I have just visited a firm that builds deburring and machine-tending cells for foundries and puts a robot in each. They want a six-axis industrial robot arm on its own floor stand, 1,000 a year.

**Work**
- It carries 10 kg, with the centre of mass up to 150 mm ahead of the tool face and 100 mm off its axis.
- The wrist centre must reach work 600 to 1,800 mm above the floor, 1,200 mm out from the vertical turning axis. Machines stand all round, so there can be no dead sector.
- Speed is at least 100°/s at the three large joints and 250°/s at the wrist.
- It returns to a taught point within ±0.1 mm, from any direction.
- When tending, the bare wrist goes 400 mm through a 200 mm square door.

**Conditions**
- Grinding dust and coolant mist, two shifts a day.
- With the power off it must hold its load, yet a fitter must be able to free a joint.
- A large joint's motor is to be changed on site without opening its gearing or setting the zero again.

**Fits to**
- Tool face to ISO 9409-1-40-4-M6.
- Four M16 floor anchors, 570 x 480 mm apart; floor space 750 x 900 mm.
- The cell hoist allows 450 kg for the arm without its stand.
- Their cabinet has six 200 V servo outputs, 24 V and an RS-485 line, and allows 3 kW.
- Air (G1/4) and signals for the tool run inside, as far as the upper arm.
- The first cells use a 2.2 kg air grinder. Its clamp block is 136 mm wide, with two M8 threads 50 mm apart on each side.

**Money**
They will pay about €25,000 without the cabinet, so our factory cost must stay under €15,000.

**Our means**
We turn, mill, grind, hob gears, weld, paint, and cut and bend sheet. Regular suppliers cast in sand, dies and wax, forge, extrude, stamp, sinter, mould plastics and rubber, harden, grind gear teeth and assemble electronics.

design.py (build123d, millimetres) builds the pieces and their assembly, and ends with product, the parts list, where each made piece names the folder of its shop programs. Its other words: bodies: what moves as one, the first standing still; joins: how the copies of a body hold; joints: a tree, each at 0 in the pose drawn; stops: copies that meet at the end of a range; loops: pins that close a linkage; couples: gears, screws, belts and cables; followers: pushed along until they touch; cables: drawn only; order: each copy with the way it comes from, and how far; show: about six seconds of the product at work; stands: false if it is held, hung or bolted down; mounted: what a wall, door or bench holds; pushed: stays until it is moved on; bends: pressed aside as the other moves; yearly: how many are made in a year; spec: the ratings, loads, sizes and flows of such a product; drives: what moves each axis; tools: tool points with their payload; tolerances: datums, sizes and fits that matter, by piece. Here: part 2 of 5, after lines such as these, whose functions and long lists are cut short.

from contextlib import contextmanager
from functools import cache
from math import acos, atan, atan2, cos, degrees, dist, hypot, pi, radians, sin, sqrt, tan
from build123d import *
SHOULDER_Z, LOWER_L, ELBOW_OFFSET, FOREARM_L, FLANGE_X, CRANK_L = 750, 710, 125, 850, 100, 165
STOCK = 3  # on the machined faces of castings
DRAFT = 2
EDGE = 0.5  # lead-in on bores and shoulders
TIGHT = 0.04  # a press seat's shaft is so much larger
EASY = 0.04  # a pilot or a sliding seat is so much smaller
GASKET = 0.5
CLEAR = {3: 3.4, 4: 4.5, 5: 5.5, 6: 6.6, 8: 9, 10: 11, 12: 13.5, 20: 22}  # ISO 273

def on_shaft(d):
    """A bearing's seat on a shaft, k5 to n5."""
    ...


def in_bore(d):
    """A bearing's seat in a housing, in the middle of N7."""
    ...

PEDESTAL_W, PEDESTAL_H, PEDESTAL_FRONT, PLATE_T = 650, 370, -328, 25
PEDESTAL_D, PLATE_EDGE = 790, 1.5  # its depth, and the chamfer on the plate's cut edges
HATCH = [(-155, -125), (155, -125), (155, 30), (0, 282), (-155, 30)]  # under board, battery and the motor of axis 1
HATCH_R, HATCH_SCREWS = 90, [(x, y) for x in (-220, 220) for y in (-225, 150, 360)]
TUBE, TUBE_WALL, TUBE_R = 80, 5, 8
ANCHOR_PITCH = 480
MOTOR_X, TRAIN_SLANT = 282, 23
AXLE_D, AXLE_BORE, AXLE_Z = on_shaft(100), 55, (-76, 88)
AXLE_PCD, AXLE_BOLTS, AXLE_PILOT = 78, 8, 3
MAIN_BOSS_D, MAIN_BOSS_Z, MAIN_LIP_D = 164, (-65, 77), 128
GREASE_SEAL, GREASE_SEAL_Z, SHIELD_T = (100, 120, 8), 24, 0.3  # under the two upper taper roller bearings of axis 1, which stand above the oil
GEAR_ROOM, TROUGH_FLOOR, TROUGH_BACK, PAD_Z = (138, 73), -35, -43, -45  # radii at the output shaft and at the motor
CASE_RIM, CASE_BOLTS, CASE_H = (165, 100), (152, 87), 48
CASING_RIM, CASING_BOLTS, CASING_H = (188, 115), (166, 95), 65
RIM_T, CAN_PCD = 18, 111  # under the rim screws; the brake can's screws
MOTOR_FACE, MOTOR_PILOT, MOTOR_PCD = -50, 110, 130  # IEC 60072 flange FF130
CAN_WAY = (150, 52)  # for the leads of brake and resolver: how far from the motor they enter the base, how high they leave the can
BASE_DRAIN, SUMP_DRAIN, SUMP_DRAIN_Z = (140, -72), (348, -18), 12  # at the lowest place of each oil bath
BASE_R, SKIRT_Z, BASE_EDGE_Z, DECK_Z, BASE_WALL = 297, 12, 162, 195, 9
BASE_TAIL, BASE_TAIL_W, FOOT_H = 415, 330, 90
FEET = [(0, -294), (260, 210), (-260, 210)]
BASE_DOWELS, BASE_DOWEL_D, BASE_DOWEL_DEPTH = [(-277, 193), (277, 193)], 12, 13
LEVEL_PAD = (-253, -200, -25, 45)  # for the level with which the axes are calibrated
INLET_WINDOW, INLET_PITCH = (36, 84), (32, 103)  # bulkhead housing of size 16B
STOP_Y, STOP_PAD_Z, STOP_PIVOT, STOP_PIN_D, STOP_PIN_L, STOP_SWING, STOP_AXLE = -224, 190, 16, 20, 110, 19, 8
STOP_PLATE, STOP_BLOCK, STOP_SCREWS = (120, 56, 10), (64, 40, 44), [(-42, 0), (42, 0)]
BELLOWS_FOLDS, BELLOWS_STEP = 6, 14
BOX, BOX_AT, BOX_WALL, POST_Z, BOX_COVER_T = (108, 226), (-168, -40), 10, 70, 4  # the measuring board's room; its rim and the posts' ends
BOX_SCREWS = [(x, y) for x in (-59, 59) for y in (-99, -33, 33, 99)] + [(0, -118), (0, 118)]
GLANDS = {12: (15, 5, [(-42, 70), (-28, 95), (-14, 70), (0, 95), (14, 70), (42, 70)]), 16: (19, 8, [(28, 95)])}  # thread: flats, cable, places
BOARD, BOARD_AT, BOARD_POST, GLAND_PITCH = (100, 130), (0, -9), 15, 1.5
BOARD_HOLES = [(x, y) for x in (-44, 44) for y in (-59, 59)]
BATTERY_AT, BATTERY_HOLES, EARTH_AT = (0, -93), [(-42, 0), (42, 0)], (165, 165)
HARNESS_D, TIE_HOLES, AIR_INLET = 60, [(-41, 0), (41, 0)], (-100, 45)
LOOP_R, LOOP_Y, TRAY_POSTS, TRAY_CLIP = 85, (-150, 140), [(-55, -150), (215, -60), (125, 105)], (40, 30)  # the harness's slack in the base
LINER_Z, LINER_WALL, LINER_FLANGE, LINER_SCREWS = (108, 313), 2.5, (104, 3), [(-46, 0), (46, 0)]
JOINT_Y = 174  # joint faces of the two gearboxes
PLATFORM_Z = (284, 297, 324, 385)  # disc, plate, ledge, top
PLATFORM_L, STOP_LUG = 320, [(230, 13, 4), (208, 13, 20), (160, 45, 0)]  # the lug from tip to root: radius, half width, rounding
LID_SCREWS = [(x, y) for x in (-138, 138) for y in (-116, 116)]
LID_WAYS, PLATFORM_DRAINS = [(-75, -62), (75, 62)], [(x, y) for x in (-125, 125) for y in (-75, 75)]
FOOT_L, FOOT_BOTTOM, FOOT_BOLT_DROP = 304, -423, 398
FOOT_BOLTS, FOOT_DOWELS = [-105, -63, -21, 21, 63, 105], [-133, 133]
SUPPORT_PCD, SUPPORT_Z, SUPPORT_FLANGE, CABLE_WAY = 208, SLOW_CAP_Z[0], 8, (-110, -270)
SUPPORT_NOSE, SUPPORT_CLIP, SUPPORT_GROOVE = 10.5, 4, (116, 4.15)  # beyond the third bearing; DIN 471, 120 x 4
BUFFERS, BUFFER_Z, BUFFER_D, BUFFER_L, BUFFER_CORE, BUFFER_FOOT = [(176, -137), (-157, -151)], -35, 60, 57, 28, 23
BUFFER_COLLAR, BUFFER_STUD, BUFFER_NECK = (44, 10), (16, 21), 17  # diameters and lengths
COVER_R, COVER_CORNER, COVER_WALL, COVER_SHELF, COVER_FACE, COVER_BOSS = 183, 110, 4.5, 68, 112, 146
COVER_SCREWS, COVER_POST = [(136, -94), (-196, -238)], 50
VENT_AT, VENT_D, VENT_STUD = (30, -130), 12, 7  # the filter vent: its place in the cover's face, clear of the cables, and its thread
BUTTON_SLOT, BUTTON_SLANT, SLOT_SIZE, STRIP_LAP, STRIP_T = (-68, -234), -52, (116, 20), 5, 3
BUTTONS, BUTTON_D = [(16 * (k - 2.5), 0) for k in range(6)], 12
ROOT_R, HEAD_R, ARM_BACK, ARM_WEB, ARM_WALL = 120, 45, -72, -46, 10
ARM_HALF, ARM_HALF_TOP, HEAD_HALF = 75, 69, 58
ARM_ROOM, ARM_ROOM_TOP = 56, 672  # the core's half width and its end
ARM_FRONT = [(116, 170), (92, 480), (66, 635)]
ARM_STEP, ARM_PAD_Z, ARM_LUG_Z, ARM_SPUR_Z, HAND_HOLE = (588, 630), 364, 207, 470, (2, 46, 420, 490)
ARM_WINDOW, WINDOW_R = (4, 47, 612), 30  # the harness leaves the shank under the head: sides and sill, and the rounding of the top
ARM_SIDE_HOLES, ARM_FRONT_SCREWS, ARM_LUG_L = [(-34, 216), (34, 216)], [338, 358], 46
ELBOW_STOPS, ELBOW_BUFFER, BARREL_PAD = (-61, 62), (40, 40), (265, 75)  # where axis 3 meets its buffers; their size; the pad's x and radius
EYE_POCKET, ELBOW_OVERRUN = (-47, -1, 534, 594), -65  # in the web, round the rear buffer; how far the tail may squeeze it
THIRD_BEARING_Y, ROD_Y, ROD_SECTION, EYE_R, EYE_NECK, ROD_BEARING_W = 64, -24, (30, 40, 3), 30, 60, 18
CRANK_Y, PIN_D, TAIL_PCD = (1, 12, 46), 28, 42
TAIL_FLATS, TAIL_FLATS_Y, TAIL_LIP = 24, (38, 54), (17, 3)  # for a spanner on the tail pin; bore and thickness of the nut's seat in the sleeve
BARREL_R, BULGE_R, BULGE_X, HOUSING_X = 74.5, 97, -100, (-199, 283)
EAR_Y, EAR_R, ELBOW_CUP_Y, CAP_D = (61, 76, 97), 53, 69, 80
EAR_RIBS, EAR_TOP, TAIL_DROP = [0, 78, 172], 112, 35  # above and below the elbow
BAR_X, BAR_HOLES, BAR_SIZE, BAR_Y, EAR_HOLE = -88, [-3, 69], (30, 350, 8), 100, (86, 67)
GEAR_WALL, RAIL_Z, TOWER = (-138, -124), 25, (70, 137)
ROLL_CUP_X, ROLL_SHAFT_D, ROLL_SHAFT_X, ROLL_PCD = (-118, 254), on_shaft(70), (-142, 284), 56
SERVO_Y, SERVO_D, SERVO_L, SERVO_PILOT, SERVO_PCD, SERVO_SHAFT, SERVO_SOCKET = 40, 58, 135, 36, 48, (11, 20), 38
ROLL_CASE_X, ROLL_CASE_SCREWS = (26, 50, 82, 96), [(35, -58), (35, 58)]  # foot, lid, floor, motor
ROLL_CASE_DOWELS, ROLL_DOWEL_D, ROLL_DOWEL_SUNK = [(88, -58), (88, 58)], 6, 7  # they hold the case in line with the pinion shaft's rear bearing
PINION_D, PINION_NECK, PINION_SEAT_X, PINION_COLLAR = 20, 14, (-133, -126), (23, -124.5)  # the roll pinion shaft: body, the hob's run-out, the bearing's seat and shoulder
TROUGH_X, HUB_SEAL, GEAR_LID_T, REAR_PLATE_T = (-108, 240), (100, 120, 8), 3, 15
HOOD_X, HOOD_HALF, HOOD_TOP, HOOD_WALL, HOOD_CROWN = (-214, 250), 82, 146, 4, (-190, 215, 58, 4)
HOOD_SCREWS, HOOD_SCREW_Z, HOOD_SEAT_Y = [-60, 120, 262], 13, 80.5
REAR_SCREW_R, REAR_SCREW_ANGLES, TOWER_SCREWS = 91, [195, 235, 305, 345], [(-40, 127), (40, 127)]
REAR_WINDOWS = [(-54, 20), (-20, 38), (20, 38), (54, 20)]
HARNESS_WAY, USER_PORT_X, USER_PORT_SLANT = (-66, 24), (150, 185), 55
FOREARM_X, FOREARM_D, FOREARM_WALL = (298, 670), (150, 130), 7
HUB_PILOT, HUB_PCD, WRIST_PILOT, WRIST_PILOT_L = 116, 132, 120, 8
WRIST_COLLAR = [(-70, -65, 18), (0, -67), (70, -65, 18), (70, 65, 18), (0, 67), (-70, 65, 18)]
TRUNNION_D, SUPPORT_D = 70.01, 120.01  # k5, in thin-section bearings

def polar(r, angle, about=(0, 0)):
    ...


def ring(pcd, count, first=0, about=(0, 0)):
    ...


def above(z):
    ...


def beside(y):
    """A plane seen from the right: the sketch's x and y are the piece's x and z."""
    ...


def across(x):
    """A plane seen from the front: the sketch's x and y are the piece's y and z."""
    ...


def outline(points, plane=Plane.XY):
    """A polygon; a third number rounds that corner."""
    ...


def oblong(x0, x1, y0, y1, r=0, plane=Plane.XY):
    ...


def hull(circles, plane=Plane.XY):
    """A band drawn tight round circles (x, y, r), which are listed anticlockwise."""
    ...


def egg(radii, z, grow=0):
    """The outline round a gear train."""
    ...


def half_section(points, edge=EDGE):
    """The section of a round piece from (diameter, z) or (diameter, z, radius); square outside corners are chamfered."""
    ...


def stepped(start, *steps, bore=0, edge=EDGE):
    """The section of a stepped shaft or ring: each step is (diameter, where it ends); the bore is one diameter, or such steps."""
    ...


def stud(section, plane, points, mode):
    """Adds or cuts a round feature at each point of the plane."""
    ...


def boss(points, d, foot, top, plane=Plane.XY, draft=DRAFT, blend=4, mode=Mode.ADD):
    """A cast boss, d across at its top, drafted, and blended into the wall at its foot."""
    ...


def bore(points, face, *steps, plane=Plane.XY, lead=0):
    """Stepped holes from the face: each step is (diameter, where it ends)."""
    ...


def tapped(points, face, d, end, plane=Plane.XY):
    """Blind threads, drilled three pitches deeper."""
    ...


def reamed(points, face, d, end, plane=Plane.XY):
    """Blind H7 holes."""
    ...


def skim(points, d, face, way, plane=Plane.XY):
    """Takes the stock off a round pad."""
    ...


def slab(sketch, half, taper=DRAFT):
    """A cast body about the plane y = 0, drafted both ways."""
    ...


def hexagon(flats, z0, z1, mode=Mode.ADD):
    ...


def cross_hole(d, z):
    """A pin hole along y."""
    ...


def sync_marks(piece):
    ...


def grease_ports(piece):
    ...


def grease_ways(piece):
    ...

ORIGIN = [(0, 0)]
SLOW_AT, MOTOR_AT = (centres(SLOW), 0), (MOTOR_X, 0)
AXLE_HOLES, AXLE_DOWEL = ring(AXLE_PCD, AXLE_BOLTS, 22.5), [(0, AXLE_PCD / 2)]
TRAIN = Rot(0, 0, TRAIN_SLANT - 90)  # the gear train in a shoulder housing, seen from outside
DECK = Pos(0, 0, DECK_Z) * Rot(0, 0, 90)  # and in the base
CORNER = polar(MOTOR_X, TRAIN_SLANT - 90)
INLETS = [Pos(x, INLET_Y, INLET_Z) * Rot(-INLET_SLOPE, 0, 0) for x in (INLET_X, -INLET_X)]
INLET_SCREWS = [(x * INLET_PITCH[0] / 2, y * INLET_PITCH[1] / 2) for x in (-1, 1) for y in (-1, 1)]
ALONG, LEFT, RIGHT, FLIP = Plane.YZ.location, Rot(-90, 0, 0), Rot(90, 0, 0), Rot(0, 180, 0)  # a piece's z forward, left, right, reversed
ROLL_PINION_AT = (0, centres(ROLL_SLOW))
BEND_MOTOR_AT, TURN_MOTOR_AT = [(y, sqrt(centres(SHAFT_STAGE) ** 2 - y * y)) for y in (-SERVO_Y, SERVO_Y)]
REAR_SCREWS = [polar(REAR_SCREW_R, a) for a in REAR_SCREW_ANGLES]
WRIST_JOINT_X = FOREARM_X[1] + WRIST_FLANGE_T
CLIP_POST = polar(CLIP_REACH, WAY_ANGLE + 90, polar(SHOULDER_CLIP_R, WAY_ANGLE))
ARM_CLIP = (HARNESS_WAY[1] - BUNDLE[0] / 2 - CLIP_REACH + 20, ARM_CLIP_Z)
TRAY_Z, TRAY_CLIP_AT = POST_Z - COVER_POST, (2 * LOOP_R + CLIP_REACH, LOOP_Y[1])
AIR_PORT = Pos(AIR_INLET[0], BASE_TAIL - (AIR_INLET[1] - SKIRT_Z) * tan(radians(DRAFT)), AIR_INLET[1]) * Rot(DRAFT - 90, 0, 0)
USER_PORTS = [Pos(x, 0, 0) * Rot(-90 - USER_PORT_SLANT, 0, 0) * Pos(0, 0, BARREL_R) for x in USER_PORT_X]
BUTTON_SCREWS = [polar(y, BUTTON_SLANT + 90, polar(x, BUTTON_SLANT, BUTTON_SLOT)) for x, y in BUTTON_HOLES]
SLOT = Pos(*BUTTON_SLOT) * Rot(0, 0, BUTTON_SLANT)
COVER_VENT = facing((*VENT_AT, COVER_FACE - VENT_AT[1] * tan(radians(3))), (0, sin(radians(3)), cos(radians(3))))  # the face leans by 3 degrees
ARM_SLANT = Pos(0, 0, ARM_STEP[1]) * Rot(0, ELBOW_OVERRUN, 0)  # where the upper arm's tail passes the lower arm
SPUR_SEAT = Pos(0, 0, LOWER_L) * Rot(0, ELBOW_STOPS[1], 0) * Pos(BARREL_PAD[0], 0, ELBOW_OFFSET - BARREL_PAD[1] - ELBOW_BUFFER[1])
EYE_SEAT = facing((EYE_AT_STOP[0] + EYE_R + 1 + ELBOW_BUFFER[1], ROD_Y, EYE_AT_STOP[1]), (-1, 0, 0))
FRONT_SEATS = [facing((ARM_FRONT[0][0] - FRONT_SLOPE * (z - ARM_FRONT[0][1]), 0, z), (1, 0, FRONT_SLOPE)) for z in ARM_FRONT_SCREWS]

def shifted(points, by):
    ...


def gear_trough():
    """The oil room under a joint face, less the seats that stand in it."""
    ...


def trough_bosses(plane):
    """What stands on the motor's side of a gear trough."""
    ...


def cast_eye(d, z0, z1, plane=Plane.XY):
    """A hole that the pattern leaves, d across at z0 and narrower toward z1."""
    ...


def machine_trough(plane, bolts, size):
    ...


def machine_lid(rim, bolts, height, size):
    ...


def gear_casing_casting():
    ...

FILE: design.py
def make_gear_casing():
    with BuildPart() as casing:
        add(gear_casing_casting())
        machine_lid(CASING_RIM, CASING_BOLTS, CASING_H, "Base")
        bore(ORIGIN, GREASE_SEAL_Z + GREASE_SEAL[2] + 1, (GREASE_SEAL[1], GREASE_SEAL_Z), (GREASE_SEAL[1] - 8, 15), lead=EDGE)
        grease_ways("Gear casing")
        skim([MOTOR_AT], 136, CASING_H + 2, 1)
        tapped(ring(CAN_PCD, 3, 0, MOTOR_AT), CASING_H + 2, 4, CASING_H - 6)
        sync_marks("Gear casing")
    return casing.part


@cache
def brake_can_casting():
    with BuildPart() as can:
        revolve(half_section([(122, -STOCK), (121, 7, 2), (99, 7, 1), (92, 83, 14), (0, 83), (0, 79), (84, 79, 10), (91, -STOCK)], 0), Axis.Z)
    return can.part


def make_brake_can():
    with BuildPart() as can:
        add(brake_can_casting())
        skim(ORIGIN, 130, 0, -1)
        bore(ring(CAN_PCD, 3, 60), 8, (8, 6), (CLEAR[4], 0))
        bore([(0, CAN_WAY[1])], 55, (14, 38), plane=Plane.YZ)
    return can.part


# ================================================================ Pedestal, base and stand

def box_tube(w, h, wall, r, length):
    with BuildPart() as tube:
        with BuildSketch():
            RectangleRounded(w, h, r)
            RectangleRounded(w - 2 * wall, h - 2 * wall, r - wall, mode=Mode.SUBTRACT)
        extrude(amount=length / 2, both=True)
    return tube.part


def make_pedestal_leg():
    return box_tube(TUBE, TUBE, TUBE_WALL, TUBE_R, PEDESTAL_H - PLATE_T)


def make_cross_rail():
    with BuildPart() as rail:
        add(box_tube(TUBE, TUBE, TUBE_WALL, TUBE_R, PEDESTAL_W - 2 * TUBE))
        bore(ORIGIN, TUBE / 2, (6, 30), plane=Plane.XZ)  # vent
    return rail.part


def make_side_rail():
    with BuildPart() as rail:
        add(box_tube(TUBE, TUBE, TUBE_WALL, TUBE_R, PEDESTAL_D - 2 * TUBE))
        bore([(0, -ANCHOR_PITCH / 2), (0, ANCHOR_PITCH / 2)], TUBE / 2, (18, -TUBE / 2), plane=Plane.XZ)  # M16 floor anchors
    return rail.part


def pedestal_plate_blank():
    with BuildPart() as blank:
        extrude(oblong(-PEDESTAL_W / 2 - 4, PEDESTAL_W / 2 + 4, PEDESTAL_FRONT - 4, PEDESTAL_FRONT + PEDESTAL_D + 4, 8), PLATE_T)
        extrude(hull([(x, y, HATCH_R) for x, y in HATCH]), PLATE_T, mode=Mode.SUBTRACT)
    return blank.part


def make_pedestal_plate():
    with BuildPart() as plate:
        add(pedestal_plate_blank())
        chamfer(plate.edges().filter_by(Axis.Z, reverse=True), PLATE_EDGE)
        bore(FEET, PLATE_T, (20, 0))
        bore(BASE_DOWELS, PLATE_T, (BASE_DOWEL_D, 0))
        tapped(HATCH_SCREWS, 0, 6, 12)
    return plate.part


def make_hatch_cover():
    """Hangs under the pedestal's plate, between the rails."""
    (x0, y0), (x1, y1) = min(HATCH_SCREWS), max(HATCH_SCREWS)
    with BuildPart() as cover:
        extrude(oblong(x0 - 23, x1 + 23, y0 - 15, y1 + 18, 8), 2)
        bore(HATCH_SCREWS, 2, (CLEAR[6], 0))
    return cover.part


def base_shell(wall):
    """The base's outside, or with a wall the room under it."""
    low, r = SKIRT_Z - bool(wall), BASE_R - wall
    with BuildPart() as ramp:
        extrude(oblong(135, 226 - wall, 150, 400 - wall, 10, above(low)), 150, taper=DRAFT)
        split(bisect_by=Plane(INLETS[0]).offset(-4 - wall), keep=Keep.BOTTOM)
    with BuildPart() as shell:
        revolve(half_section([(0, low), (2 * r, low), (2 * r - 8, BASE_EDGE_Z - wall, 14 - wall), (390, DECK_Z - 7 - wall), (0, DECK_Z - 7 - wall)], 0), Axis.Z)
        for side in (1, -1):  # room for the spanner over the rear feet
            loft([oblong(*sorted((side * (222 - g), side * 400)), 64 - g, 400, 20 + g, above(z)) for g, z in ((wall, FOOT_H - wall), (wall + 4, DECK_Z))], mode=Mode.SUBTRACT)
        extrude(oblong(wall - BASE_TAIL_W / 2, BASE_TAIL_W / 2 - wall, 60, BASE_TAIL - wall, 34 - wall, above(low)), DECK_Z - 8 - wall - low, taper=DRAFT)
        add([ramp.part, ramp.part.mirror(Plane.YZ)])
    return shell.part


def box_outline(grow, z=0, at=(0, 0)):
    """The outline of the measuring board's room."""
    x, y = (size / 2 + grow for size in BOX)
    return oblong(at[0] - x, at[0] + x, at[1] - y, at[1] + y, 10 + grow, above(z))


def inlet_windows(face):
    """What the core leaves open under the two sockets."""
    w, l = INLET_WINDOW
    return [inlet * Solid.extrude(oblong(-w / 2, w / 2, -l / 2, l / 2, 4, above(-16)).face(), (0, 0, 16 + face)) for inlet in INLETS]


@cache
def base_casting():
    deck, front = Plane(DECK), FEET[0][1]
    with BuildPart() as box:
        loft([box_outline(BOX_WALL + g, z, BOX_AT) for g, z in ((0, POST_Z - STOCK), (2, DECK_Z))])
        loft([box_outline(-g, z, BOX_AT) for g, z in ((0, POST_Z - STOCK), (2, DECK_Z))], mode=Mode.SUBTRACT)
    with BuildPart() as room:
        add(base_shell(BASE_WALL))
        add(box.part, mode=Mode.SUBTRACT)
        loft([DECK * egg(CASING_BOLTS, z, g) for z, g in ((-5, 14), (-31, 11))], mode=Mode.SUBTRACT)
        loft([DECK * egg(GEAR_ROOM, z, g) for z, g in ((-30, 16), (TROUGH_BACK, 10))], mode=Mode.SUBTRACT)
        loft([oblong(-w, w, -320, front + w - 6, 12, above(z)) for w, z in ((38, 0), (44, DECK_Z))], mode=Mode.SUBTRACT)
    with BuildPart() as base:
        add(base_shell(0))
        extrude(DECK * egg(CASING_RIM, -20, 3), 20 + STOCK, taper=DRAFT)
        extrude(oblong(-68, 68, STOP_Y - 36, -170, 6, above(160)), STOP_PAD_Z + STOCK - 160, taper=DRAFT)
        extrude(oblong(*LEVEL_PAD, 8, above(160)), STOP_PAD_Z + STOCK - 160, taper=DRAFT)
        for side in (1, -1):
            extrude(oblong(*sorted((side * 205, side * 294)), 30, 254, 18, above(SKIRT_Z)), FOOT_H + 1 - SKIRT_Z, taper=DRAFT)
        loft([oblong(-w, w, y, -270, 6, above(z)) for w, y, z in ((42, front - 32, SKIRT_Z), (37, front - 26, FOOT_H + 1))])
        loft([oblong(-w, w, y, -272, 4, above(z)) for w, y, z in ((36, front - 22, FOOT_H), (33, front + 2, BASE_EDGE_Z - 6))])
        add(room.part, mode=Mode.SUBTRACT)
        loft([hull([(0, front - 60, r), (0, front, r)], above(z)) for r, z in ((22, FOOT_H + 1), (25, DECK_Z))], mode=Mode.SUBTRACT)
        for x, y in FEET:
            loft([oblong(x - w, x + w, y - w, y + w, 8, above(z)) for w, z in ((29, -STOCK), (30, SKIRT_Z))])
        trough_bosses(deck)
        boss([BASE_DRAIN], 26, TROUGH_BACK, MOTOR_FACE - STOCK, deck, blend=2)
        for post in TRAY_POSTS + [EARTH_AT]:
            roof = DECK_Z - 12 - max(0, hypot(*post) - 195) / 4
            stud(half_section([(0, POST_Z - STOCK), (14, POST_Z - STOCK), (18.5, roof), (0, roof)], 0), Plane.XY, [post], Mode.ADD)
        add([DECK * gear_trough(), *inlet_windows(0)], mode=Mode.SUBTRACT)
        cast_eye(MAIN_LIP_D - 2 * STOCK, -15, -72, deck)
    return base.part


def make_base():
    with BuildPart() as base:
        add(base_casting())
        extrude(DECK * egg(CASING_RIM, 0, 8), STOCK, mode=Mode.SUBTRACT)
        machine_trough(Plane(DECK), CASING_BOLTS, "Base")
        bore([BASE_DRAIN], MOTOR_FACE - STOCK, (30, MOTOR_FACE), (16, TROUGH_FLOOR + 1), plane=Plane(DECK))
        skim(FEET, 100, 0, -1)
        bore(FEET, FOOT_H + 3, (40, FOOT_H - 1), (CLEAR[20], 0))
        bore(BASE_DOWELS, 0, (BASE_DOWEL_D, BASE_DOWEL_DEPTH))
        extrude(oblong(*LEVEL_PAD, plane=above(STOP_PAD_Z)), STOCK, mode=Mode.SUBTRACT)
        extrude(oblong(-90, 90, STOP_Y - 50, STOP_Y + 31, plane=above(STOP_PAD_Z)), STOCK, mode=Mode.SUBTRACT)
        bore(shifted(STOP_SCREWS, (0, STOP_Y)), STOP_PAD_Z, (8, STOP_PAD_Z - 26))
        bore([polar(CAN_WAY[0], 60, MOTOR_AT)], -7, (14, -18), plane=Plane(DECK))
        extrude(box_outline(BOX_WALL + 2, POST_Z, BOX_AT), -STOCK, mode=Mode.SUBTRACT)
        skim(TRAY_POSTS + [EARTH_AT], 18, POST_Z, -1)
        tapped(shifted(BOX_SCREWS, BOX_AT) + [EARTH_AT], POST_Z, 4, POST_Z + 12)
        tapped(TRAY_POSTS, POST_Z, 6, POST_Z + 12)
        bore(ORIGIN, 1, (16, -12), plane=Plane(AIR_PORT))
        for inlet in map(Plane, INLETS):
            bore(INLET_SCREWS, -4, (4, -16), plane=inlet)
    return base.part


def box_plate(thick):
    with BuildPart() as plate:
        extrude(box_outline(BOX_WALL + 1), thick)
        bore(BOX_SCREWS, thick, (CLEAR[4], 0))
    return plate.part


def make_board_cover():
    """Closes the measuring board's room from below, and carries board, battery and glands, whose threads are sealed; it is let down through the hatch."""
    with BuildPart() as cover:
        add(box_plate(BOX_COVER_T))
        bore(shifted(BOARD_HOLES, BOARD_AT) + shifted(BATTERY_HOLES, BATTERY_AT), BOX_COVER_T, (4, 0))
        for d, (_, _, places) in GLANDS.items():
            bore(places, BOX_COVER_T, (d, 0))
    return cover.part


def make_board_gasket():
    with BuildPart() as gasket:
        add(box_plate(GASKET))
        extrude(box_outline(-1), GASKET, mode=Mode.SUBTRACT)
    return gasket.part


def make_harness_tray():
    """The harness lies loose on it in a U. From its clip to the ties on the platform's lid 1050 are free to take the twist of axis 1; the ties are left off."""
    posts = [(*post, 14) for post in TRAY_POSTS]
    with BuildPart() as tray:
        extrude(hull([posts[0], (LOOP_R, LOOP_Y[0], LOOP_R + 24), posts[1], (*TRAY_CLIP_AT, 14), (2 * LOOP_R - 16, LOOP_Y[1], 14), posts[2], (0, -50, 35)]), 3)
        bore(TRAY_POSTS + [TRAY_CLIP_AT], 3, (CLEAR[6], 0))
    return tray.part


def make_harness_liner():
    """Lines the hollow shaft of axis 1 and rounds its mouth."""
    (low, seat), t, (flange, thick) = LINER_Z, LINER_WALL, LINER_FLANGE
    wide = AXLE_BORE - 0.4
    narrow = wide - 2 * (seat - low) * tan(radians(0.52))
    with BuildPart() as liner:
        revolve(half_section([(narrow - 2 * t, low, 2), (narrow, low), (wide, seat, 3), (flange, seat), (flange, seat + thick), (wide - 2 * t, seat + thick, 6)], 0), Axis.Z)
        bore(LINER_SCREWS, seat + thick, (CLEAR[4], seat))
    return liner.part


def make_stop_bracket():
    """The stop pin swings in its slot until it meets an end."""
    (w, d, t), (long, wide, high) = STOP_PLATE, STOP_BLOCK
    with BuildPart() as bracket:
        extrude(oblong(-w / 2, w / 2, -d / 2, d / 2, 8), t)
        extrude(oblong(-long / 2, long / 2, -wide / 2, wide / 2, 6), high)
        reach = (high - STOP_PIVOT) * tan(radians(STOP_SWING)) + STOP_PIN_D / 2 / cos(radians(STOP_SWING))
        extrude(oblong(-reach, reach, -STOP_PIN_D / 2 - 0.3, STOP_PIN_D / 2 + 0.3, 6.5, above(3)), high, mode=Mode.SUBTRACT)
        cross_hole(STOP_AXLE - TIGHT / 2, STOP_PIVOT)
        bore(STOP_SCREWS, t, (CLEAR[8], 0))
    return bracket.part


def make_stop_pin():
    """In a run-on at full speed it bends about 13 degrees at 15 kN, takes up the arm's energy, and is then renewed. Pivot."""
    with BuildPart() as pin:
        revolve(stepped(-10, (STOP_PIN_D, STOP_PIN_L), edge=1), Axis.Z)
        cross_hole(STOP_AXLE + 0.1, 0)
    return pin.part


def bellows_body(wall):
    """A stepped pyramid; with a wall, the room in it."""
    w, d, t = STOP_PLATE
    with BuildPart() as body:
        for k in range(BELLOWS_FOLDS):
            x, y = w / 2 + 1.9 - wall - 9.6 * k, d / 2 + 1.9 - wall - 3.2 * k
            low = 8 + BELLOWS_STEP * k - 3 if k else -bool(wall)
            extrude(oblong(-x, x, -y, y, 9.9 - wall, above(low)), 8 + BELLOWS_STEP * (k + 1) - wall - low)
            fillet(body.edges().group_by(Axis.Z)[-1], 3 - wall)
    return body.part


def make_stop_bellows():
    with BuildPart() as bellows:
        add(bellows_body(0))
        add(bellows_body(2), mode=Mode.SUBTRACT)
        bore(ORIGIN, 100, (STOP_PIN_D, 80))
    return bellows.part


@cache
def platform_casting():
    disc, plate, ledge, top = PLATFORM_Z
    half, hub = JOINT_Y + PAD_Z + STOCK + 2, DECK_Z + AXLE_Z[1] - AXLE_PILOT
    with BuildPart() as room:
        loft([oblong(-x, x, -y, y, 40, above(z)) for x, y, z in ((144, 101, plate + 0.5), (147, 104, top + STOCK + 1))])
        fillet(room.edges().group_by(Axis.Z)[0], 6)
        boss(ORIGIN, 108, plate + 0.5, LINER_Z[1] + STOCK, mode=Mode.SUBTRACT)
    with BuildPart() as platform:
        revolve(half_section([(0, hub - STOCK), (186, hub - STOCK), (188, disc, 3), (324, disc, 3), (326, plate), (0, plate)], 0), Axis.Z)
        extrude(oblong(-170, 170, -172, 172, 80, above(plate)), ledge - plate, taper=DRAFT)
        extrude(oblong(-PLATFORM_L / 2, PLATFORM_L / 2, -half, half, 14, above(plate)), top + STOCK - plate, taper=1.5)
        extrude(outline([(-x, -y, r) for x, y, r in STOP_LUG] + [(-x, y, r) for x, y, r in STOP_LUG[::-1]], above(plate)), ledge - plate - 1, taper=DRAFT)
        add(room.part, mode=Mode.SUBTRACT)
    return platform.part


def make_platform():
    _, _, ledge, top = PLATFORM_Z
    seat, half, row = DECK_Z + AXLE_Z[1], JOINT_Y + PAD_Z, SHOULDER_Z - FOOT_BOLT_DROP
    with BuildPart() as platform:
        add(platform_casting())
        skim(ORIGIN, 200, seat - AXLE_PILOT, -1)
        skim(ORIGIN, 440, top, 1)
        bore(ORIGIN, seat - AXLE_PILOT, (AXLE_D + EASY, seat), (AXLE_BORE, seat + 35), lead=EDGE)
        skim(ORIGIN, 120, LINER_Z[1], 1)
        bore(ORIGIN, LINER_Z[1], (AXLE_BORE, seat), lead=3)
        tapped(LINER_SCREWS, LINER_Z[1], 4, LINER_Z[1] - 11)
        bore(AXLE_HOLES, seat, (12, seat + 35))
        reamed(AXLE_DOWEL, seat, 8, seat + 11)
        tapped(LID_SCREWS, top, 6, top - 12)
        bore(PLATFORM_DRAINS, seat, (8, seat + 20))
        for side in (1, -1):
            extrude(oblong(-200, 200, ledge + 1, top + 20, plane=beside(side * half)), -side * 8, mode=Mode.SUBTRACT)
            bore([(x, row) for x in FOOT_BOLTS], side * half, (12, side * 98), plane=Plane.XZ)
            reamed([(x, row) for x in FOOT_DOWELS], side * half, 8, side * (half - 11), Plane.XZ)
        sync_marks("Platform")
    return platform.part


def make_platform_lid():
    with BuildPart() as lid:
        extrude(oblong(-156, 156, -126, 126, 10), 3)
        bore(LID_SCREWS + [hole for way in LID_WAYS for hole in shifted(TIE_HOLES, way)], 3, (CLEAR[6], 0))
        bore(LID_WAYS, 3, (HARNESS_D, 0))
    return lid.part


def shoulder_outline(top, corner, z):
    return hull([(0, 0, top), (-CORNER[0], CORNER[1], corner), (*CORNER, corner)], above(z))


def dry_side(z):
    """The room for the cables, beside the gear trough."""
    return outline([(-126, -178, 10), (-176, -178, 10), (-182, -305, 30), (-135, -350, 30), (0, -350, 6)], above(z))


@cache
def shoulder_housing_casting():
    """Seen from outside, y up. The left and the right one are the same piece."""
    with BuildPart() as room:
        add(TRAIN * gear_trough())
        boss(BUFFERS[:1], BUFFER_COLLAR[0] + 6, TROUGH_FLOOR, -8, draft=8, blend=1, mode=Mode.SUBTRACT)  # backs the front post's seat
    with BuildPart() as housing:
        loft([shoulder_outline(COVER_R - g, COVER_CORNER - g, z) for g, z in ((1, STOCK), (5, TROUGH_BACK))])
        fillet(housing.edges().group_by(Axis.Z)[0], 10)
        loft([oblong(g - FOOT_L / 2, FOOT_L / 2 - g, FOOT_BOTTOM + g, -345 - g, 8, above(z)) for g, z in ((0, STOCK), (1.5, PAD_Z - STOCK))])
        boss(ORIGIN, SUPPORT_PCD + 19, TROUGH_BACK, SUPPORT_Z - STOCK, blend=2)
        trough_bosses(Plane(TRAIN))
        add(room.part, mode=Mode.SUBTRACT)
        extrude(-dry_side(STOCK + 1).face(), STOCK - TROUGH_FLOOR - 1, taper=3, mode=Mode.SUBTRACT)  # the dry side, for the cables
        cast_eye(MAIN_LIP_D - 2 * STOCK, -15, -72)
    return housing.part


def make_shoulder_housing():
    with BuildPart() as housing:
        add(shoulder_housing_casting())
        skim([(0, -120)], 720, 0, 1)
        machine_trough(Plane(TRAIN), CASE_BOLTS, "Shoulder")
        extrude(oblong(-170, 170, FOOT_BOTTOM - 5, -343, plane=above(PAD_Z)), -STOCK, mode=Mode.SUBTRACT)
        revolve(stepped(SUPPORT_Z - STOCK - 1, (SUPPORT_PCD + 23, SUPPORT_Z), bore=172, edge=0), Axis.Z, mode=Mode.SUBTRACT)
        bore([(x, -FOOT_BOLT_DROP) for x in FOOT_BOLTS], 0, (26, -15), (CLEAR[12], PAD_Z))
        bore([(x, -FOOT_BOLT_DROP) for x in FOOT_DOWELS], PAD_Z, (8, 0))
        tapped(ring(SUPPORT_PCD, 6, 30), SUPPORT_Z, 8, SUPPORT_Z + 19)
        bore(BUFFERS, TROUGH_BACK - 1, (BUFFER_COLLAR[0], BUFFER_Z))
        tapped(BUFFERS, BUFFER_Z, BUFFER_STUD[0], BUFFER_Z + BUFFER_STUD[1] + 2.5)
        bore([CABLE_WAY], -30, (50, TROUGH_BACK - 1))
        tapped([COVER_SCREWS[1], CLIP_POST], 0, 6, -12)
        tapped(BUTTON_SCREWS, 0, 3, -8)
        sync_marks("Shoulder housing")
    return housing.part


def cover_body(wall):
    """The egg-shaped cover's outside, or with a wall the room in it."""
    top, corner, slope = COVER_R - wall, COVER_CORNER - wall, tan(radians(19))
    low = -STOCK - bool(wall)
    normal = TRAIN_SLANT - 90 - degrees(acos((COVER_R - COVER_CORNER) / MOTOR_X))  # of the egg's diagonal flank
    with BuildPart() as shelf:
        edge = COVER_R - 19 - wall
        extrude(outline([(edge, COVER_SHELF - wall, 6 + wall), (500, COVER_SHELF - wall), (500, 170), (edge - 36, 170)], Plane.XZ), 500, both=True)
    with BuildPart() as body:
        loft([shoulder_outline(top - g, corner - g, z) for g, z in ((0, low), (0.8, 20), (0.8 + 130 * slope, 150))], ruled=True)
        split(bisect_by=Plane((0, 0, COVER_FACE - wall), z_dir=(0, sin(radians(3)), cos(radians(3)))), keep=Keep.BOTTOM)
        add(Rot(0, 0, normal) * shelf.part, mode=Mode.SUBTRACT)
        fillet(body.faces().filter_by(GeomType.PLANE).sort_by(Axis.Z)[-1].edges(), 10 - wall)
        stud(half_section([(0, COVER_BOSS - wall), (86 - 2 * wall, COVER_BOSS - wall, 10 - wall), (116 - 2 * wall, COVER_FACE), (0, COVER_FACE)], 0), Plane.XY, [CORNER], Mode.ADD)
        fillet(next(face for face in body.faces() if face.inner_wires()).inner_wires()[0].edges(), 8 + wall)
        for (x, y), seat in zip(COVER_SCREWS, cover_seats()):  # wells for the screws
            stud(half_section([(0, seat + 6 - 2 * wall), (17 + 2 * wall, seat + 6 - 2 * wall), (27 + 2 * wall, seat + 60), (0, seat + 60)], 0), Plane.XY, [(x, y)], Mode.SUBTRACT)
    return body.part


def cover_seats():
    return [CASE_H - 1 + COVER_POST, COVER_POST]


@cache
def shoulder_cover_casting():
    with BuildPart() as cover:
        add(cover_body(0))
        add(cover_body(COVER_WALL), mode=Mode.SUBTRACT)
    return cover.part


def make_shoulder_cover():
    with BuildPart() as cover:
        add(shoulder_cover_casting())
        skim([(0, -100)], 720, 0, -1)
        for at, seat in zip(COVER_SCREWS, cover_seats()):
            bore([at], seat + 7, (12, seat + 5), (CLEAR[6] + 0.4, seat - 3))
            bore([at], seat - 4, (14, seat))
        with BuildSketch(Plane(SLOT).offset(COVER_SHELF + 1)):
            SlotOverall(*SLOT_SIZE)
        extrude(amount=-8, mode=Mode.SUBTRACT)
        bore(ORIGIN, 1, (VENT_D, -8), plane=Plane(COVER_VENT))
    return cover.part


def make_blank_strip():
    """Closes the right-hand cover's slot from inside."""
    with BuildPart() as strip:
        with BuildSketch():
            SlotOverall(*(size + 2 * STRIP_LAP for size in SLOT_SIZE))
        extrude(amount=STRIP_T)
    return strip.part


def make_button_strip():
    """Closes the left-hand cover's slot round the six buttons."""
    with BuildPart() as strip:
        add(make_blank_strip())
        bore(BUTTONS, STRIP_T, (BUTTON_D - 0.5, 0))
    return strip.part


def make_buffer_post():
    """The sunk collar takes the blow's shear, collar and stud its moment. In a run-on at full speed the soft neck bends about 20 degrees at 300 to 400 N m,
    takes up what the sleeve can't, and spares the casting; the post is then renewed."""
    (collar, thick), (screw, deep) = BUFFER_COLLAR, BUFFER_STUD
    with BuildPart() as post:
        revolve(half_section([(0, -deep), (screw, -deep), (screw, -3), (13.5, -3), (13.5, 0), (collar - 2 * EASY, 0), (collar - 2 * EASY, thick), (BUFFER_NECK, thick, 2),
                              (BUFFER_NECK, BUFFER_FOOT, 2), (BUFFER_CORE, BUFFER_FOOT), (BUFFER_CORE, BUFFER_L, 0), (0, BUFFER_L)]), Axis.Z)
        hexagon(22, BUFFER_L, BUFFER_L + 6)
    return post.part

def make_bearing_support():
    """Goes into the lower arm with its bearing, finds its place there, and is bolted to the gearbox last, with an open spanner."""
    seat, (floor, wide) = THIRD_BEARING_Y - JOINT_Y, SUPPORT_GROOVE
    with BuildPart() as support:
        revolve(stepped(seat - SUPPORT_NOSE, (SUPPORT_D, seat + 16), (128, -80), (182, SUPPORT_Z - SUPPORT_FLANGE), (SUPPORT_PCD + 18, SUPPORT_Z), bore=[(112, -72), (174, SUPPORT_Z)]), Axis.Z)
        revolve(stepped(seat - wide, (SUPPORT_D + 1, seat), bore=floor, edge=0), Axis.Z, mode=Mode.SUBTRACT)
        bore(ring(SUPPORT_PCD, 6, 30), SUPPORT_Z, (CLEAR[8], SUPPORT_Z - SUPPORT_FLANGE))
    return support.part


# ================================================================ Lower arm, crank and rod

@cache
def lower_arm_skin():
    side = [(ARM_BACK, 40), (ROOT_R - 2, 0), *[(x, z, 300) for x, z in ARM_FRONT[:2]], (*ARM_FRONT[2], 100), (HEAD_R - 3, LOWER_L + 8), (3 - HEAD_R, LOWER_L + 8), (ARM_BACK, 485, 200)]
    with BuildPart() as half:
        with BuildSketch(Plane.XZ) as profile:
            add(outline(side))
            Circle(ROOT_R)
            with Locations((0, LOWER_L)):
                Circle(HEAD_R)
            for near, r in (((ARM_BACK, 96), 30), ((ROOT_R, 24), 60), ((HEAD_R, LOWER_L), 20), ((-HEAD_R, LOWER_L - 10), 20)):
                fillet(profile.vertices().sort_by_distance((*near, 0))[0], r)
        extrude(amount=ARM_HALF + 5, taper=1.5)
        split(bisect_by=Plane((0, -ARM_HALF, 0), z_dir=(0, ARM_STEP[0], ARM_HALF_TOP - ARM_HALF)), keep=Keep.TOP)
        fillet(half.faces().sort_by(Axis.Y)[0].edges(), 8)
        relief = [(1 - HEAD_HALF, 0), (1 - HEAD_HALF, 300), (-90, 300), (-90, 2.75 * (ARM_STEP[0] - ARM_STEP[1]))]
        extrude(Pos(0, 0, ARM_STEP[1]) * outline(relief, Plane.YZ), 200, both=True, mode=Mode.SUBTRACT)  # the head narrows to pass between the ears
        extrude(ARM_SLANT * outline(relief[:3] + [(-90, -25)], Plane.YZ), 300, both=True, mode=Mode.SUBTRACT)
        boss([(0, LOWER_L)], 66, HEAD_HALF - 1, HEAD_HALF + STOCK, Plane.XZ, blend=2)
        extrude(oblong(-17, 17, ARM_PAD_Z - 19, ARM_PAD_Z + 19, 7, beside(-ARM_HALF_TOP)), 10, taper=12)
        mirror(about=Plane.XZ)
    with BuildPart() as skin:
        add(half.part)
        seat = [(SPUR_SEAT * Pos(way * (ELBOW_BUFFER[0] / 2 + 1), 0)).position for way in (1, -1)]
        add(slab(outline([(85, ARM_SPUR_Z - 70), *[(p.X, p.Z, 3) for p in seat], (80, ARM_SPUR_Z + 22)], Plane.XZ), 22))  # carries the upper arm's front buffer
        boss(ORIGIN, 122, ARM_HALF - 2, JOINT_Y + AXLE_Z[0] + AXLE_PILOT + STOCK, Plane.XZ, draft=35)
        boss(ORIGIN, 172, 2 - ARM_HALF, -84 - STOCK, Plane.XZ, draft=30)
        extrude(oblong(-52, 52, ARM_LUG_Z - 14, ARM_LUG_Z + 14, 8, beside(-ARM_HALF_TOP)), ARM_LUG_L, taper=4)  # meets the buffers
    return skin.part


@cache
def lower_arm_room():
    """The core: the crank's room, the hollow shank and the channel at the back in which the rod lies."""
    inner = [(x - ARM_WALL - 1, z) for x, z in ARM_FRONT]
    with BuildPart() as room:
        with BuildSketch(Plane.XZ):
            Circle(ROOT_R - 13)
            add(outline([(-5, 0), (ROOT_R - 14, 0), inner[0], inner[1], (inner[2][0], 635), (HEAD_R - 2, ARM_ROOM_TOP, 12), (ARM_WEB + ARM_WALL, ARM_ROOM_TOP, 12), (ARM_WEB + ARM_WALL, 200), (ARM_WEB, 200),
                         (ARM_WEB, 690), (-170, 690), (-170, -150), (-5, -150)]))
        extrude(amount=ARM_HALF - ARM_WALL, both=True)
        narrow = HEAD_HALF - 1 - ARM_WALL  # the cheeks are thick at the hubs, and keep their wall over the step and the slant where the head narrows
        cheek = [(ARM_ROOM, -160), (ARM_ROOM, 110), (63, 150), (60, 445), (ARM_HALF_TOP - ARM_WALL, ARM_STEP[0] - 2), (narrow, ARM_STEP[1] - 2), (narrow, 700), (80, 700), (80, -160)]
        slant = [(narrow, -ARM_WALL / 2), (narrow, 300), (80, 300), (80, -ARM_WALL / 2 - 25)]
        for side in (1, -1):
            extrude(outline([(side * y, z) for y, z in cheek], across(-200)), 400, dir=(1, 0, 0), mode=Mode.SUBTRACT)
            extrude(ARM_SLANT * outline([(side * y, z) for y, z in slant], Plane.YZ), 400, both=True, mode=Mode.SUBTRACT)
        stud(stepped(-HEAD_HALF, (PIN_D + 8, HEAD_HALF), edge=0), Plane.XZ, [polar(CRANK_L, 180 - ELBOW_OVERRUN, (0, LOWER_L))], Mode.ADD)  # clears the tail pin
        extrude(oblong(*HAND_HOLE, 12, across(ARM_WEB - 1)), ARM_WALL + 2)
        (near, far, sill), lining = ARM_WINDOW, ARM_WEB + ARM_WALL
        extrude(outline([(-60, sill - 10), (ARM_WEB, sill - 10), (ARM_WEB, sill, 3), (lining, sill, 6), (lining, sill - 10), (0, sill - 10), (0, ARM_ROOM_TOP), (ARM_WEB - 1, ARM_ROOM_TOP, WINDOW_R),
                         (ARM_WEB - 1, LOWER_L - 5), (-60, LOWER_L - 5)], beside(near)), far - near, dir=(0, 1, 0))
        extrude(-oblong(-12, 46, 285, 390, 6, across(ARM_WEB + 1)).face(), 3, taper=20, mode=Mode.SUBTRACT)  # pad for the rating plate
        (y0, y1, z0, z1), deep = EYE_POCKET, EYE_SEAT.position.X - ARM_WEB
        extrude(oblong(y0 - 20, y1 + 5, z0 - 17, z1 + 8, 8, across(ARM_WEB + 1)), deep + ARM_WALL, mode=Mode.SUBTRACT)
        extrude(oblong(*EYE_POCKET, 4, across(ARM_WEB - 1)), deep + 1)
    return room.part


@cache
def lower_arm_casting():
    with BuildPart() as arm:
        add(lower_arm_skin())
        add(lower_arm_room(), mode=Mode.SUBTRACT)
        cast_eye(150 - 2 * STOCK, -90, -50, Plane.XZ)
        cast_eye(AXLE_BORE - 2 * STOCK, 110, 50, Plane.XZ)
        bore([(0, LOWER_L)], 70, (40 - 2 * STOCK, -70), plane=Plane.XZ)
    return arm.part


def make_lower_arm():
    seat, head = JOINT_Y + AXLE_Z[0], [(0, LOWER_L)]
    with BuildPart() as arm:
        add(lower_arm_casting())
        skim(ORIGIN, 140, seat + AXLE_PILOT, 1, Plane.XZ)
        bore(ORIGIN, seat + AXLE_PILOT, (AXLE_D + EASY, seat), (AXLE_BORE, 50), plane=Plane.XZ, lead=EDGE)
        bore(AXLE_HOLES, seat, (12, 50), plane=Plane.XZ)
        reamed(AXLE_DOWEL, seat, 8, seat - 11, Plane.XZ)
        skim(ORIGIN, 190, -84, -1, Plane.XZ)
        bore(ORIGIN, -84, (in_bore(150), -50), plane=Plane.XZ, lead=1)
        for side in (1, -1):
            skim(head, 76, side * HEAD_HALF, side, Plane.XZ)
            bore([(0, ARM_PAD_Z)], side * 80, (10, side * 50), plane=Plane.XZ)  # M10, for the user's equipment
        tapped(ARM_SIDE_HOLES, -ARM_HALF, 8, 16 - ARM_HALF, Plane.XZ)
        bore([ARM_CLIP], ARM_WEB, (CLEAR[6], ARM_WEB + ARM_WALL), plane=Plane.YZ)
        tapped(ORIGIN, 0, 8, -13, Plane(SPUR_SEAT))
        bore(ORIGIN, 0, (8, -15), plane=Plane(EYE_SEAT))
        for at in FRONT_SEATS:
            bore(ORIGIN, 1, (6, -15), plane=Plane(at))
        sync_marks("Lower arm")
        bore(head, -HEAD_HALF, (40, HEAD_HALF), plane=Plane.XZ, lead=1)
    return arm.part


@cache
def crank_casting():
    """z along the shoulder's axis, x toward the pin."""
    eye, low, high = CRANK_Y
    with BuildPart() as crank:
        extrude(hull([(0, 0, 59), (CRANK_L, 0, EYE_R + 1)], above(low)), high - low, taper=DRAFT)
        fillet(crank.edges().group_by(Axis.Z)[-1], 2)
        boss(ORIGIN, 106, high, JOINT_Y + AXLE_Z[0] + AXLE_PILOT + STOCK, draft=1.2, blend=1)
        boss([(CRANK_L, 0)], 50, low, eye)
        cast_eye(46, 110, 0)
    return crank.part


def make_crank():
    seat = JOINT_Y + AXLE_Z[0]
    with BuildPart() as crank:
        add(crank_casting())
        skim(ORIGIN, 120, seat + AXLE_PILOT, 1)
        bore(ORIGIN, seat + AXLE_PILOT, (AXLE_D + EASY, seat), lead=EDGE)
        tapped(AXLE_HOLES, seat, 12, seat - 29)
        reamed(AXLE_DOWEL, seat, 8, seat - 11)
        bore([(CRANK_L, 0)], CRANK_Y[2] + 1, (38, CRANK_Y[2] - 2))
        bore([(CRANK_L, 0)], CRANK_Y[2] - 2, (PIN_D, CRANK_Y[0]), lead=EDGE)
    return crank.part


def make_crank_pin():
    inner, outer = ROD_Y + ROD_BEARING_W / 2, ROD_Y - ROD_BEARING_W / 2
    with BuildPart() as pin:
        revolve(stepped(outer - 10, (16, outer), (13.5, outer + 3), (on_shaft(20), inner), (PIN_D - 1, CRANK_Y[0]), (PIN_D + TIGHT, CRANK_Y[2] - 2), (34, CRANK_Y[2] + 3)), Axis.Z)
    return pin.part


def make_rod_tube():
    return box_tube(*ROD_SECTION, 5, LOWER_L - 2 * EYE_NECK)


@cache
def rod_eye_forging():
    deep, wide, _ = ROD_SECTION
    with BuildPart() as eye:
        with BuildSketch() as profile:
            Circle(EYE_R + 1)
            add(oblong(0, EYE_NECK + 14.5, -deep / 2 - 1, deep / 2 + 1))
            fillet(profile.vertices().filter_by_position(Axis.X, 10, EYE_R - 1), 20)
        extrude(amount=wide / 2, taper=5)
        fillet(eye.edges().group_by(Axis.Z)[-1], 2)
        mirror(about=Plane.XY)
    return eye.part


def make_rod_eye():
    """Its long neck keeps the weld's heat from the bore; the tenon lines it up in the tube."""
    deep, wide, wall = ROD_SECTION
    with BuildPart() as eye:
        add(rod_eye_forging())
        split(bisect_by=across(EYE_NECK), keep=Keep.BOTTOM)
        with BuildSketch(across(EYE_NECK)):
            RectangleRounded(deep - 2 * wall - 0.4, wide - 2 * wall - 0.4, 3)
        extrude(amount=12)
        bore(ORIGIN, wide / 2, (in_bore(47), -ROD_BEARING_W / 2), (41, -wide / 2), lead=EDGE)
    return eye.part


def make_tail_pin():
    """Held by its flats while the nut is tightened to 130 N m: sleeve and inner ring are then clamped to the shoulder, and bend as one with the pin."""
    inner, end = ROD_Y + ROD_BEARING_W / 2, -EAR_Y[1] - 6
    with BuildPart() as pin:
        revolve(stepped(end - 10, (16, end), (13.5, end + TAIL_LIP[1] + 1), (20 - EASY, ROD_Y - ROD_BEARING_W / 2), (on_shaft(20), inner), (PIN_D - EASY, EAR_Y[1])), Axis.Z)
        for side in (1, -1):
            extrude(oblong(side * TAIL_FLATS / 2, side * PIN_D, *TAIL_FLATS_Y, plane=Plane.YZ), PIN_D, both=True, mode=Mode.SUBTRACT)
    return pin.part


def make_tail_sleeve():
    face, end, (mouth, lip) = -EAR_Y[1] - 1, ROD_Y - ROD_BEARING_W / 2, TAIL_LIP
    with BuildPart() as sleeve:
        revolve(stepped(face - 5, (54, face), (PIN_D - EASY, end), bore=[(mouth, face - 5 + lip), (20, end)]), Axis.Z)
        bore(ring(TAIL_PCD, 3, 90), face, (CLEAR[5], face - 5))
    return sleeve.part


def make_elbow_shaft():
    cone = ELBOW_CUP_Y + 18.25
    with BuildPart() as shaft:
        revolve(stepped(-cone - 10, (30, -cone), (27.5, 3 - cone), (on_shaft(35), -HEAD_HALF), (40 + TIGHT * 1.5, HEAD_HALF), (46, HEAD_HALF + 2.5),
                        (on_shaft(35), cone - 3), (27.5, cone), (30, cone + 10)), Axis.Z)
    return shaft.part


# ================================================================ Upper arm; its pieces have their origin on the forearm's axis, over the elbow

ELBOW_AT, TAIL_AT = (0, -ELBOW_OFFSET), (-CRANK_L, -ELBOW_OFFSET)
SIDE_HOLES = shifted([(BAR_X, z) for z in BAR_HOLES] + [EAR_HOLE], ELBOW_AT)


def turned_along(points):
    """A round body about the forearm's axis."""
    with BuildPart() as body:
        revolve(half_section(points, 0), Axis.Z)
    return ALONG * Rot(0, 0, 90) * body.part


@cache
def upper_ear():
    """The right-hand ear with its ribs, and the tail's cheek behind it."""
    inner, web, rim = EAR_Y
    rear, top, low = HOUSING_X[0] + 2, EAR_TOP - ELBOW_OFFSET, -ELBOW_OFFSET - TAIL_DROP
    chin = polar(EAR_R - 6, -42, ELBOW_AT)
    with BuildPart() as ear:
        extrude(outline([(rear, low, 24), (0, low), (*chin, 5), (EAR_RIBS[2], top, 2), (rear, top, 3)], beside(-inner)), web - inner, taper=DRAFT)
        stud(half_section([(0, inner), (2 * EAR_R + 2, inner), (2 * EAR_R - 1, rim + STOCK), (0, rim + STOCK)], 0), Plane.XZ, [ELBOW_AT], Mode.ADD)
        starts = [ELBOW_AT, ELBOW_AT, chin, polar(EAR_R - 6, 215, ELBOW_AT)]
        with BuildPart() as ribs:
            for start, end in zip(starts, [(x, top) for x in EAR_RIBS] + [(-68, -78)]):
                extrude(hull([(*start, 5.5), (*end, 5.5)], beside(-inner - 2)), rim - inner - 8, taper=5)
            split(bisect_by=Plane((0, -HOOD_HALF, top), z_dir=(0, 10, -1)), keep=Keep.TOP)
        boss([TAIL_AT], 56, web, web + 1 + STOCK, Plane.XZ, blend=2)
        boss(SIDE_HOLES, 22, web, web + 4, Plane.XZ, blend=2)
        extrude(oblong(BULGE_X - 5, HOUSING_X[1] - 8, -20, 0, 3, beside(-inner - 4)), HOOD_HALF - inner - 5, taper=DRAFT)  # the ledge under the hood
        for x, y in zip(HOOD_SCREWS, (77, 77, 76)):
            boss([(x, HOOD_SCREW_Z)], 11, 70, y, Plane.XZ, blend=1)
    return ear.part


@cache
def upper_housing_skin():
    rear, front = HOUSING_X[0] - STOCK, HOUSING_X[1] + STOCK
    with BuildPart() as belly:
        add(turned_along([(0, rear), (2 * BULGE_R, rear), (2 * BULGE_R, BULGE_X, 6), (2 * BARREL_R - 10, BULGE_X + 16), (0, BULGE_X + 16)]))
        split(bisect_by=Plane.XY, keep=Keep.BOTTOM)
    with BuildPart() as skin:
        add(turned_along([(0, rear), (2 * BULGE_R - 12, rear), (2 * BULGE_R - 12, GEAR_WALL[1] - 2), (2 * BARREL_R, GEAR_WALL[1] + 8), (2 * BARREL_R, front), (0, front)]))
        add(belly.part)
        split(bisect_by=above(EYE_R + 3 - ELBOW_OFFSET), keep=Keep.TOP)  # clears the rod's eye
        extrude(outline([(-TOWER[0], 0), (TOWER[0], 0), (TOWER[0], TOWER[1] - 2, 16), (0, TOWER[1]), (-TOWER[0], TOWER[1] - 2, 16)], across(rear)), GEAR_WALL[1] + STOCK - rear)
        add([upper_ear(), upper_ear().mirror(Plane.XZ)])
        add(slab(oblong(BARREL_PAD[0] - 17, BARREL_PAD[0] + 16, -BARREL_PAD[1], -64, 3, Plane.XZ), 18))  # meets the buffer on the lower arm
    return skin.part


def gear_room_outline(x, grow=0):
    with BuildSketch(across(x)) as room:
        Circle(84 + grow)
        add(oblong(-64 - grow, 64 + grow, 0, 116 + grow, 12))
        fillet(room.vertices().filter_by_position(Axis.Y, 30, 80), 15)
    return room.sketch


@cache
def upper_housing_room():
    """The trough in which the roll shaft lies, open toward the motors."""
    start, end = TROUGH_X
    with BuildPart() as room:
        add(turned_along([(0, start), (132, start, 6), (132, end, 6), (0, end)]))
        for x, y in ROLL_CASE_SCREWS:
            side = y / abs(y)
            extrude(outline([(side * 47, RAIL_Z + 5), (side * 47, 2, 8), (side * 70, -25), (side * 70, RAIL_Z + 5)], across(ROLL_CASE_X[0] - 4)), 74, dir=(1, 0, 0), mode=Mode.SUBTRACT)
        extrude(oblong(start + 1, end - 4, RAIL_Z + STOCK, 160, 6, Plane.XZ), 100, both=True)
    return room.part


@cache
def upper_housing_casting():
    with BuildPart() as housing:
        add(upper_housing_skin())
        add(upper_housing_room(), mode=Mode.SUBTRACT)
        extrude(gear_room_outline(GEAR_WALL[0] - STOCK, -STOCK), -80, mode=Mode.SUBTRACT)
        bore(ORIGIN, 300, (84, -150), plane=Plane.YZ)
    return housing.part


def make_upper_housing():
    rear, front = HOUSING_X
    motors = [BEND_MOTOR_AT, TURN_MOTOR_AT]
    with BuildPart() as housing:
        add(upper_housing_casting())
        skim(ORIGIN, 400, rear, -1, Plane.YZ)
        skim(ORIGIN, 200, front, 1, Plane.YZ)
        extrude(gear_room_outline(GEAR_WALL[0]), -80, mode=Mode.SUBTRACT)
        bore(ORIGIN, GEAR_WALL[0], (in_bore(100), ROLL_CUP_X[0]), (90, TROUGH_X[0] + 4), plane=Plane.YZ, lead=EDGE)
        bore(ORIGIN, front, (HUB_SEAL[1], ROLL_CUP_X[1] + 20), plane=Plane.YZ, lead=EDGE)
        bore(ORIGIN, ROLL_CUP_X[1] + 20, (in_bore(100), ROLL_CUP_X[1]), (90, TROUGH_X[1] - 4), plane=Plane.YZ, lead=EDGE)
        extrude(oblong(GEAR_WALL[1], GEAR_WALL[1] + 24, -100, 100, plane=above(54)), 100, mode=Mode.SUBTRACT)  # the motors' face
        extrude(oblong(ROLL_CASE_X[0] - 8, ROLL_CASE_X[3] + 8, -100, 100, plane=above(RAIL_Z)), 10, mode=Mode.SUBTRACT)
        bore(motors, GEAR_WALL[0], (SERVO_PILOT, GEAR_WALL[1]), plane=Plane.YZ)
        bore([p for at in motors for p in ring(SERVO_PCD, 4, 45, at)], GEAR_WALL[0], (CLEAR[4], GEAR_WALL[1]), plane=Plane.YZ)
        bore([ROLL_PINION_AT], GEAR_WALL[0], (in_bore(32), PINION_SEAT_X[1]), (27, GEAR_WALL[1]), plane=Plane.YZ, lead=EDGE)
        tapped(REAR_SCREWS + TOWER_SCREWS, rear, 5, rear + 14, Plane.YZ)
        tapped(ROLL_CASE_SCREWS, RAIL_Z, 8, RAIL_Z - 19)
        reamed(ROLL_CASE_DOWELS, RAIL_Z, ROLL_DOWEL_D, RAIL_Z - ROLL_DOWEL_SUNK - 1)
        bore([HARNESS_WAY], -100, (44, -40))
        for port in USER_PORTS:
            bore(ORIGIN, 1, (16, -12), plane=Plane(port))
        for side in (1, -1):
            skim([ELBOW_AT], 2 * EAR_R + 4, side * EAR_Y[2], side, Plane.XZ)
            bore([ELBOW_AT], side * EAR_Y[2], (CAP_D, side * (EAR_Y[2] - 7)), (in_bore(72), side * ELBOW_CUP_Y), (62, side * 55), plane=Plane.XZ, lead=EDGE)
            skim([TAIL_AT], 62, side * (EAR_Y[1] + 1), side, Plane.XZ)
            bore([TAIL_AT], side * (EAR_Y[1] + 1), (PIN_D, side * 55), plane=Plane.XZ, lead=EDGE)
            bore(SIDE_HOLES, side * (EAR_Y[1] + 4), (8, side * (EAR_Y[0] - 1)), plane=Plane.XZ)
            bore([(x, HOOD_SCREW_Z) for x in HOOD_SCREWS[:2]], side * 80, (5, side * 55), plane=Plane.XZ)
            tapped([(HOOD_SCREWS[2], HOOD_SCREW_Z)], side * 80, 5, side * 62, Plane.XZ)
        bore(ring(TAIL_PCD, 3, -90, TAIL_AT), EAR_Y[1] + 1, (5, 55), plane=Plane.XZ)
        grease_ports("Upper housing")
        grease_ways("Upper housing")
        sync_marks("Upper housing")
    return housing.part


def hood_body(wall):
    rear, front, low = HOOD_X[0] + wall, HOOD_X[1] - wall, -STOCK - bool(wall)
    with BuildPart() as body:
        extrude(outline([(rear, wall - HOOD_HALF, 22 - wall), (front, wall - HOOD_HALF, 34 - wall), (front, HOOD_HALF - wall, 34 - wall), (rear, HOOD_HALF - wall, 22 - wall)], above(-10)),
                HOOD_TOP + 10 - wall, taper=1.2)
        fillet(body.edges().group_by(Axis.Z)[-1], 17 - wall)
        start, end, half, rise = HOOD_CROWN
        loft([oblong(start + g, end - g, g - half, half - g, 34 - g, above(HOOD_TOP - wall + z)) for g, z in ((0, 0), (24, rise))])
        add(turned_along([(0, HOOD_X[0] - 5 - wall), (2 * (BULGE_R - wall), HOOD_X[0] - 5 - wall), (2 * (BULGE_R - wall), BULGE_X - wall / 2, 6), (140 - 2 * wall, BULGE_X + 16 - wall / 2), (140 - 2 * wall, 200),
                          (2 * (HOOD_HALF + 1 - wall), 222), (2 * (HOOD_HALF + 1 - wall), 273 + wall), (0, 276 + wall)]))
        split(bisect_by=above(low), keep=Keep.TOP)
    return body.part


@cache
def hood_casting():
    with BuildPart() as hood:
        add(hood_body(0))
        add(hood_body(HOOD_WALL), mode=Mode.SUBTRACT)
        add(turned_along([(0, -240), (2 * BULGE_R + 3, -240), (2 * BULGE_R + 3, HOUSING_X[0] - 1), (0, HOUSING_X[0] - 1)]), mode=Mode.SUBTRACT)
    return hood.part


def make_hood():
    with BuildPart() as hood:
        add(hood_casting())
        split(bisect_by=above(1), keep=Keep.TOP)
        bore([(x, HOOD_SCREW_Z) for x in HOOD_SCREWS], 90, (6, -90), plane=Plane.XZ)
        for side in (1, -1):
            bore([(x, HOOD_SCREW_Z) for x in HOOD_SCREWS], side * 90, (11, side * HOOD_SEAT_Y), plane=Plane.XZ)
    return hood.part


def make_gear_lid(thick=GEAR_LID_T):
    with BuildPart() as lid:
        with BuildSketch() as plate:
            Circle(BULGE_R - 7)
            add(oblong(1 - TOWER[0], TOWER[0] - 1, 0, TOWER[1] - 4, 16))
            with Locations(*REAR_SCREWS):
                Circle(6)
        extrude(amount=thick)
        bore(REAR_SCREWS + TOWER_SCREWS, thick, (CLEAR[5], 0))
    return lid.part


def make_gear_lid_gasket():
    with BuildPart() as gasket:
        add(make_gear_lid(GASKET))
        extrude(ALONG.inverse() * gear_room_outline(0), GASKET, mode=Mode.SUBTRACT)
    return gasket.part


def make_rear_plate():
    """The round plate on the tail, with four blanked windows."""
    with BuildPart() as plate:
        with BuildSketch():
            Circle(BULGE_R)
            with Locations(*REAR_WINDOWS):
                RectangleRounded(26, 26, 3, mode=Mode.SUBTRACT)
            with Locations(*REAR_SCREWS):
                Circle(CLEAR[5] / 2, mode=Mode.SUBTRACT)
            split(bisect_by=beside(-90), keep=Keep.BOTTOM)
        extrude(amount=REAR_PLATE_T)
    return plate.part


def make_hose_bar():
    wide, long, thick = BAR_SIZE
    with BuildPart() as bar:
        extrude(oblong(-wide / 2, wide / 2, -32, long - 32, 2), thick)
        bore([(0, z) for z in BAR_HOLES + [long - 47]], thick, (CLEAR[8], 0))
    return bar.part


@cache
def forearm_casting():
    """z along the forearm's axis, from the elbow."""
    rear, front = FOREARM_X
    big, small = (d - 2 * FOREARM_WALL for d in FOREARM_D)
    face, end = WRIST_JOINT_X + STOCK, WRIST_JOINT_X + WRIST_PILOT_L + STOCK
    with BuildPart() as tube:
        extrude(outline(WRIST_COLLAR, above(front - 6)), face - front + 6)
        revolve(half_section([(small, front - 5), (190, front - 1), (190, face - 1), (small, face)], 0), Axis.Z, mode=Mode.INTERSECT)
        revolve(half_section([(HUB_PILOT - 8, rear - STOCK - EDGE), (FOREARM_D[0], rear - STOCK), (FOREARM_D[1], front + 6), (WRIST_PILOT + 5, front + 6), (WRIST_PILOT + 5, end), (WRIST_PILOT - 17, end),
                              (WRIST_PILOT - 17, face), (30, face), (30, front - 6), (small + 1, front - 6, 1), (big - 2, rear + 34, 10), (HUB_PILOT - 8, rear + 20)], 0), Axis.Z)
    return tube.part
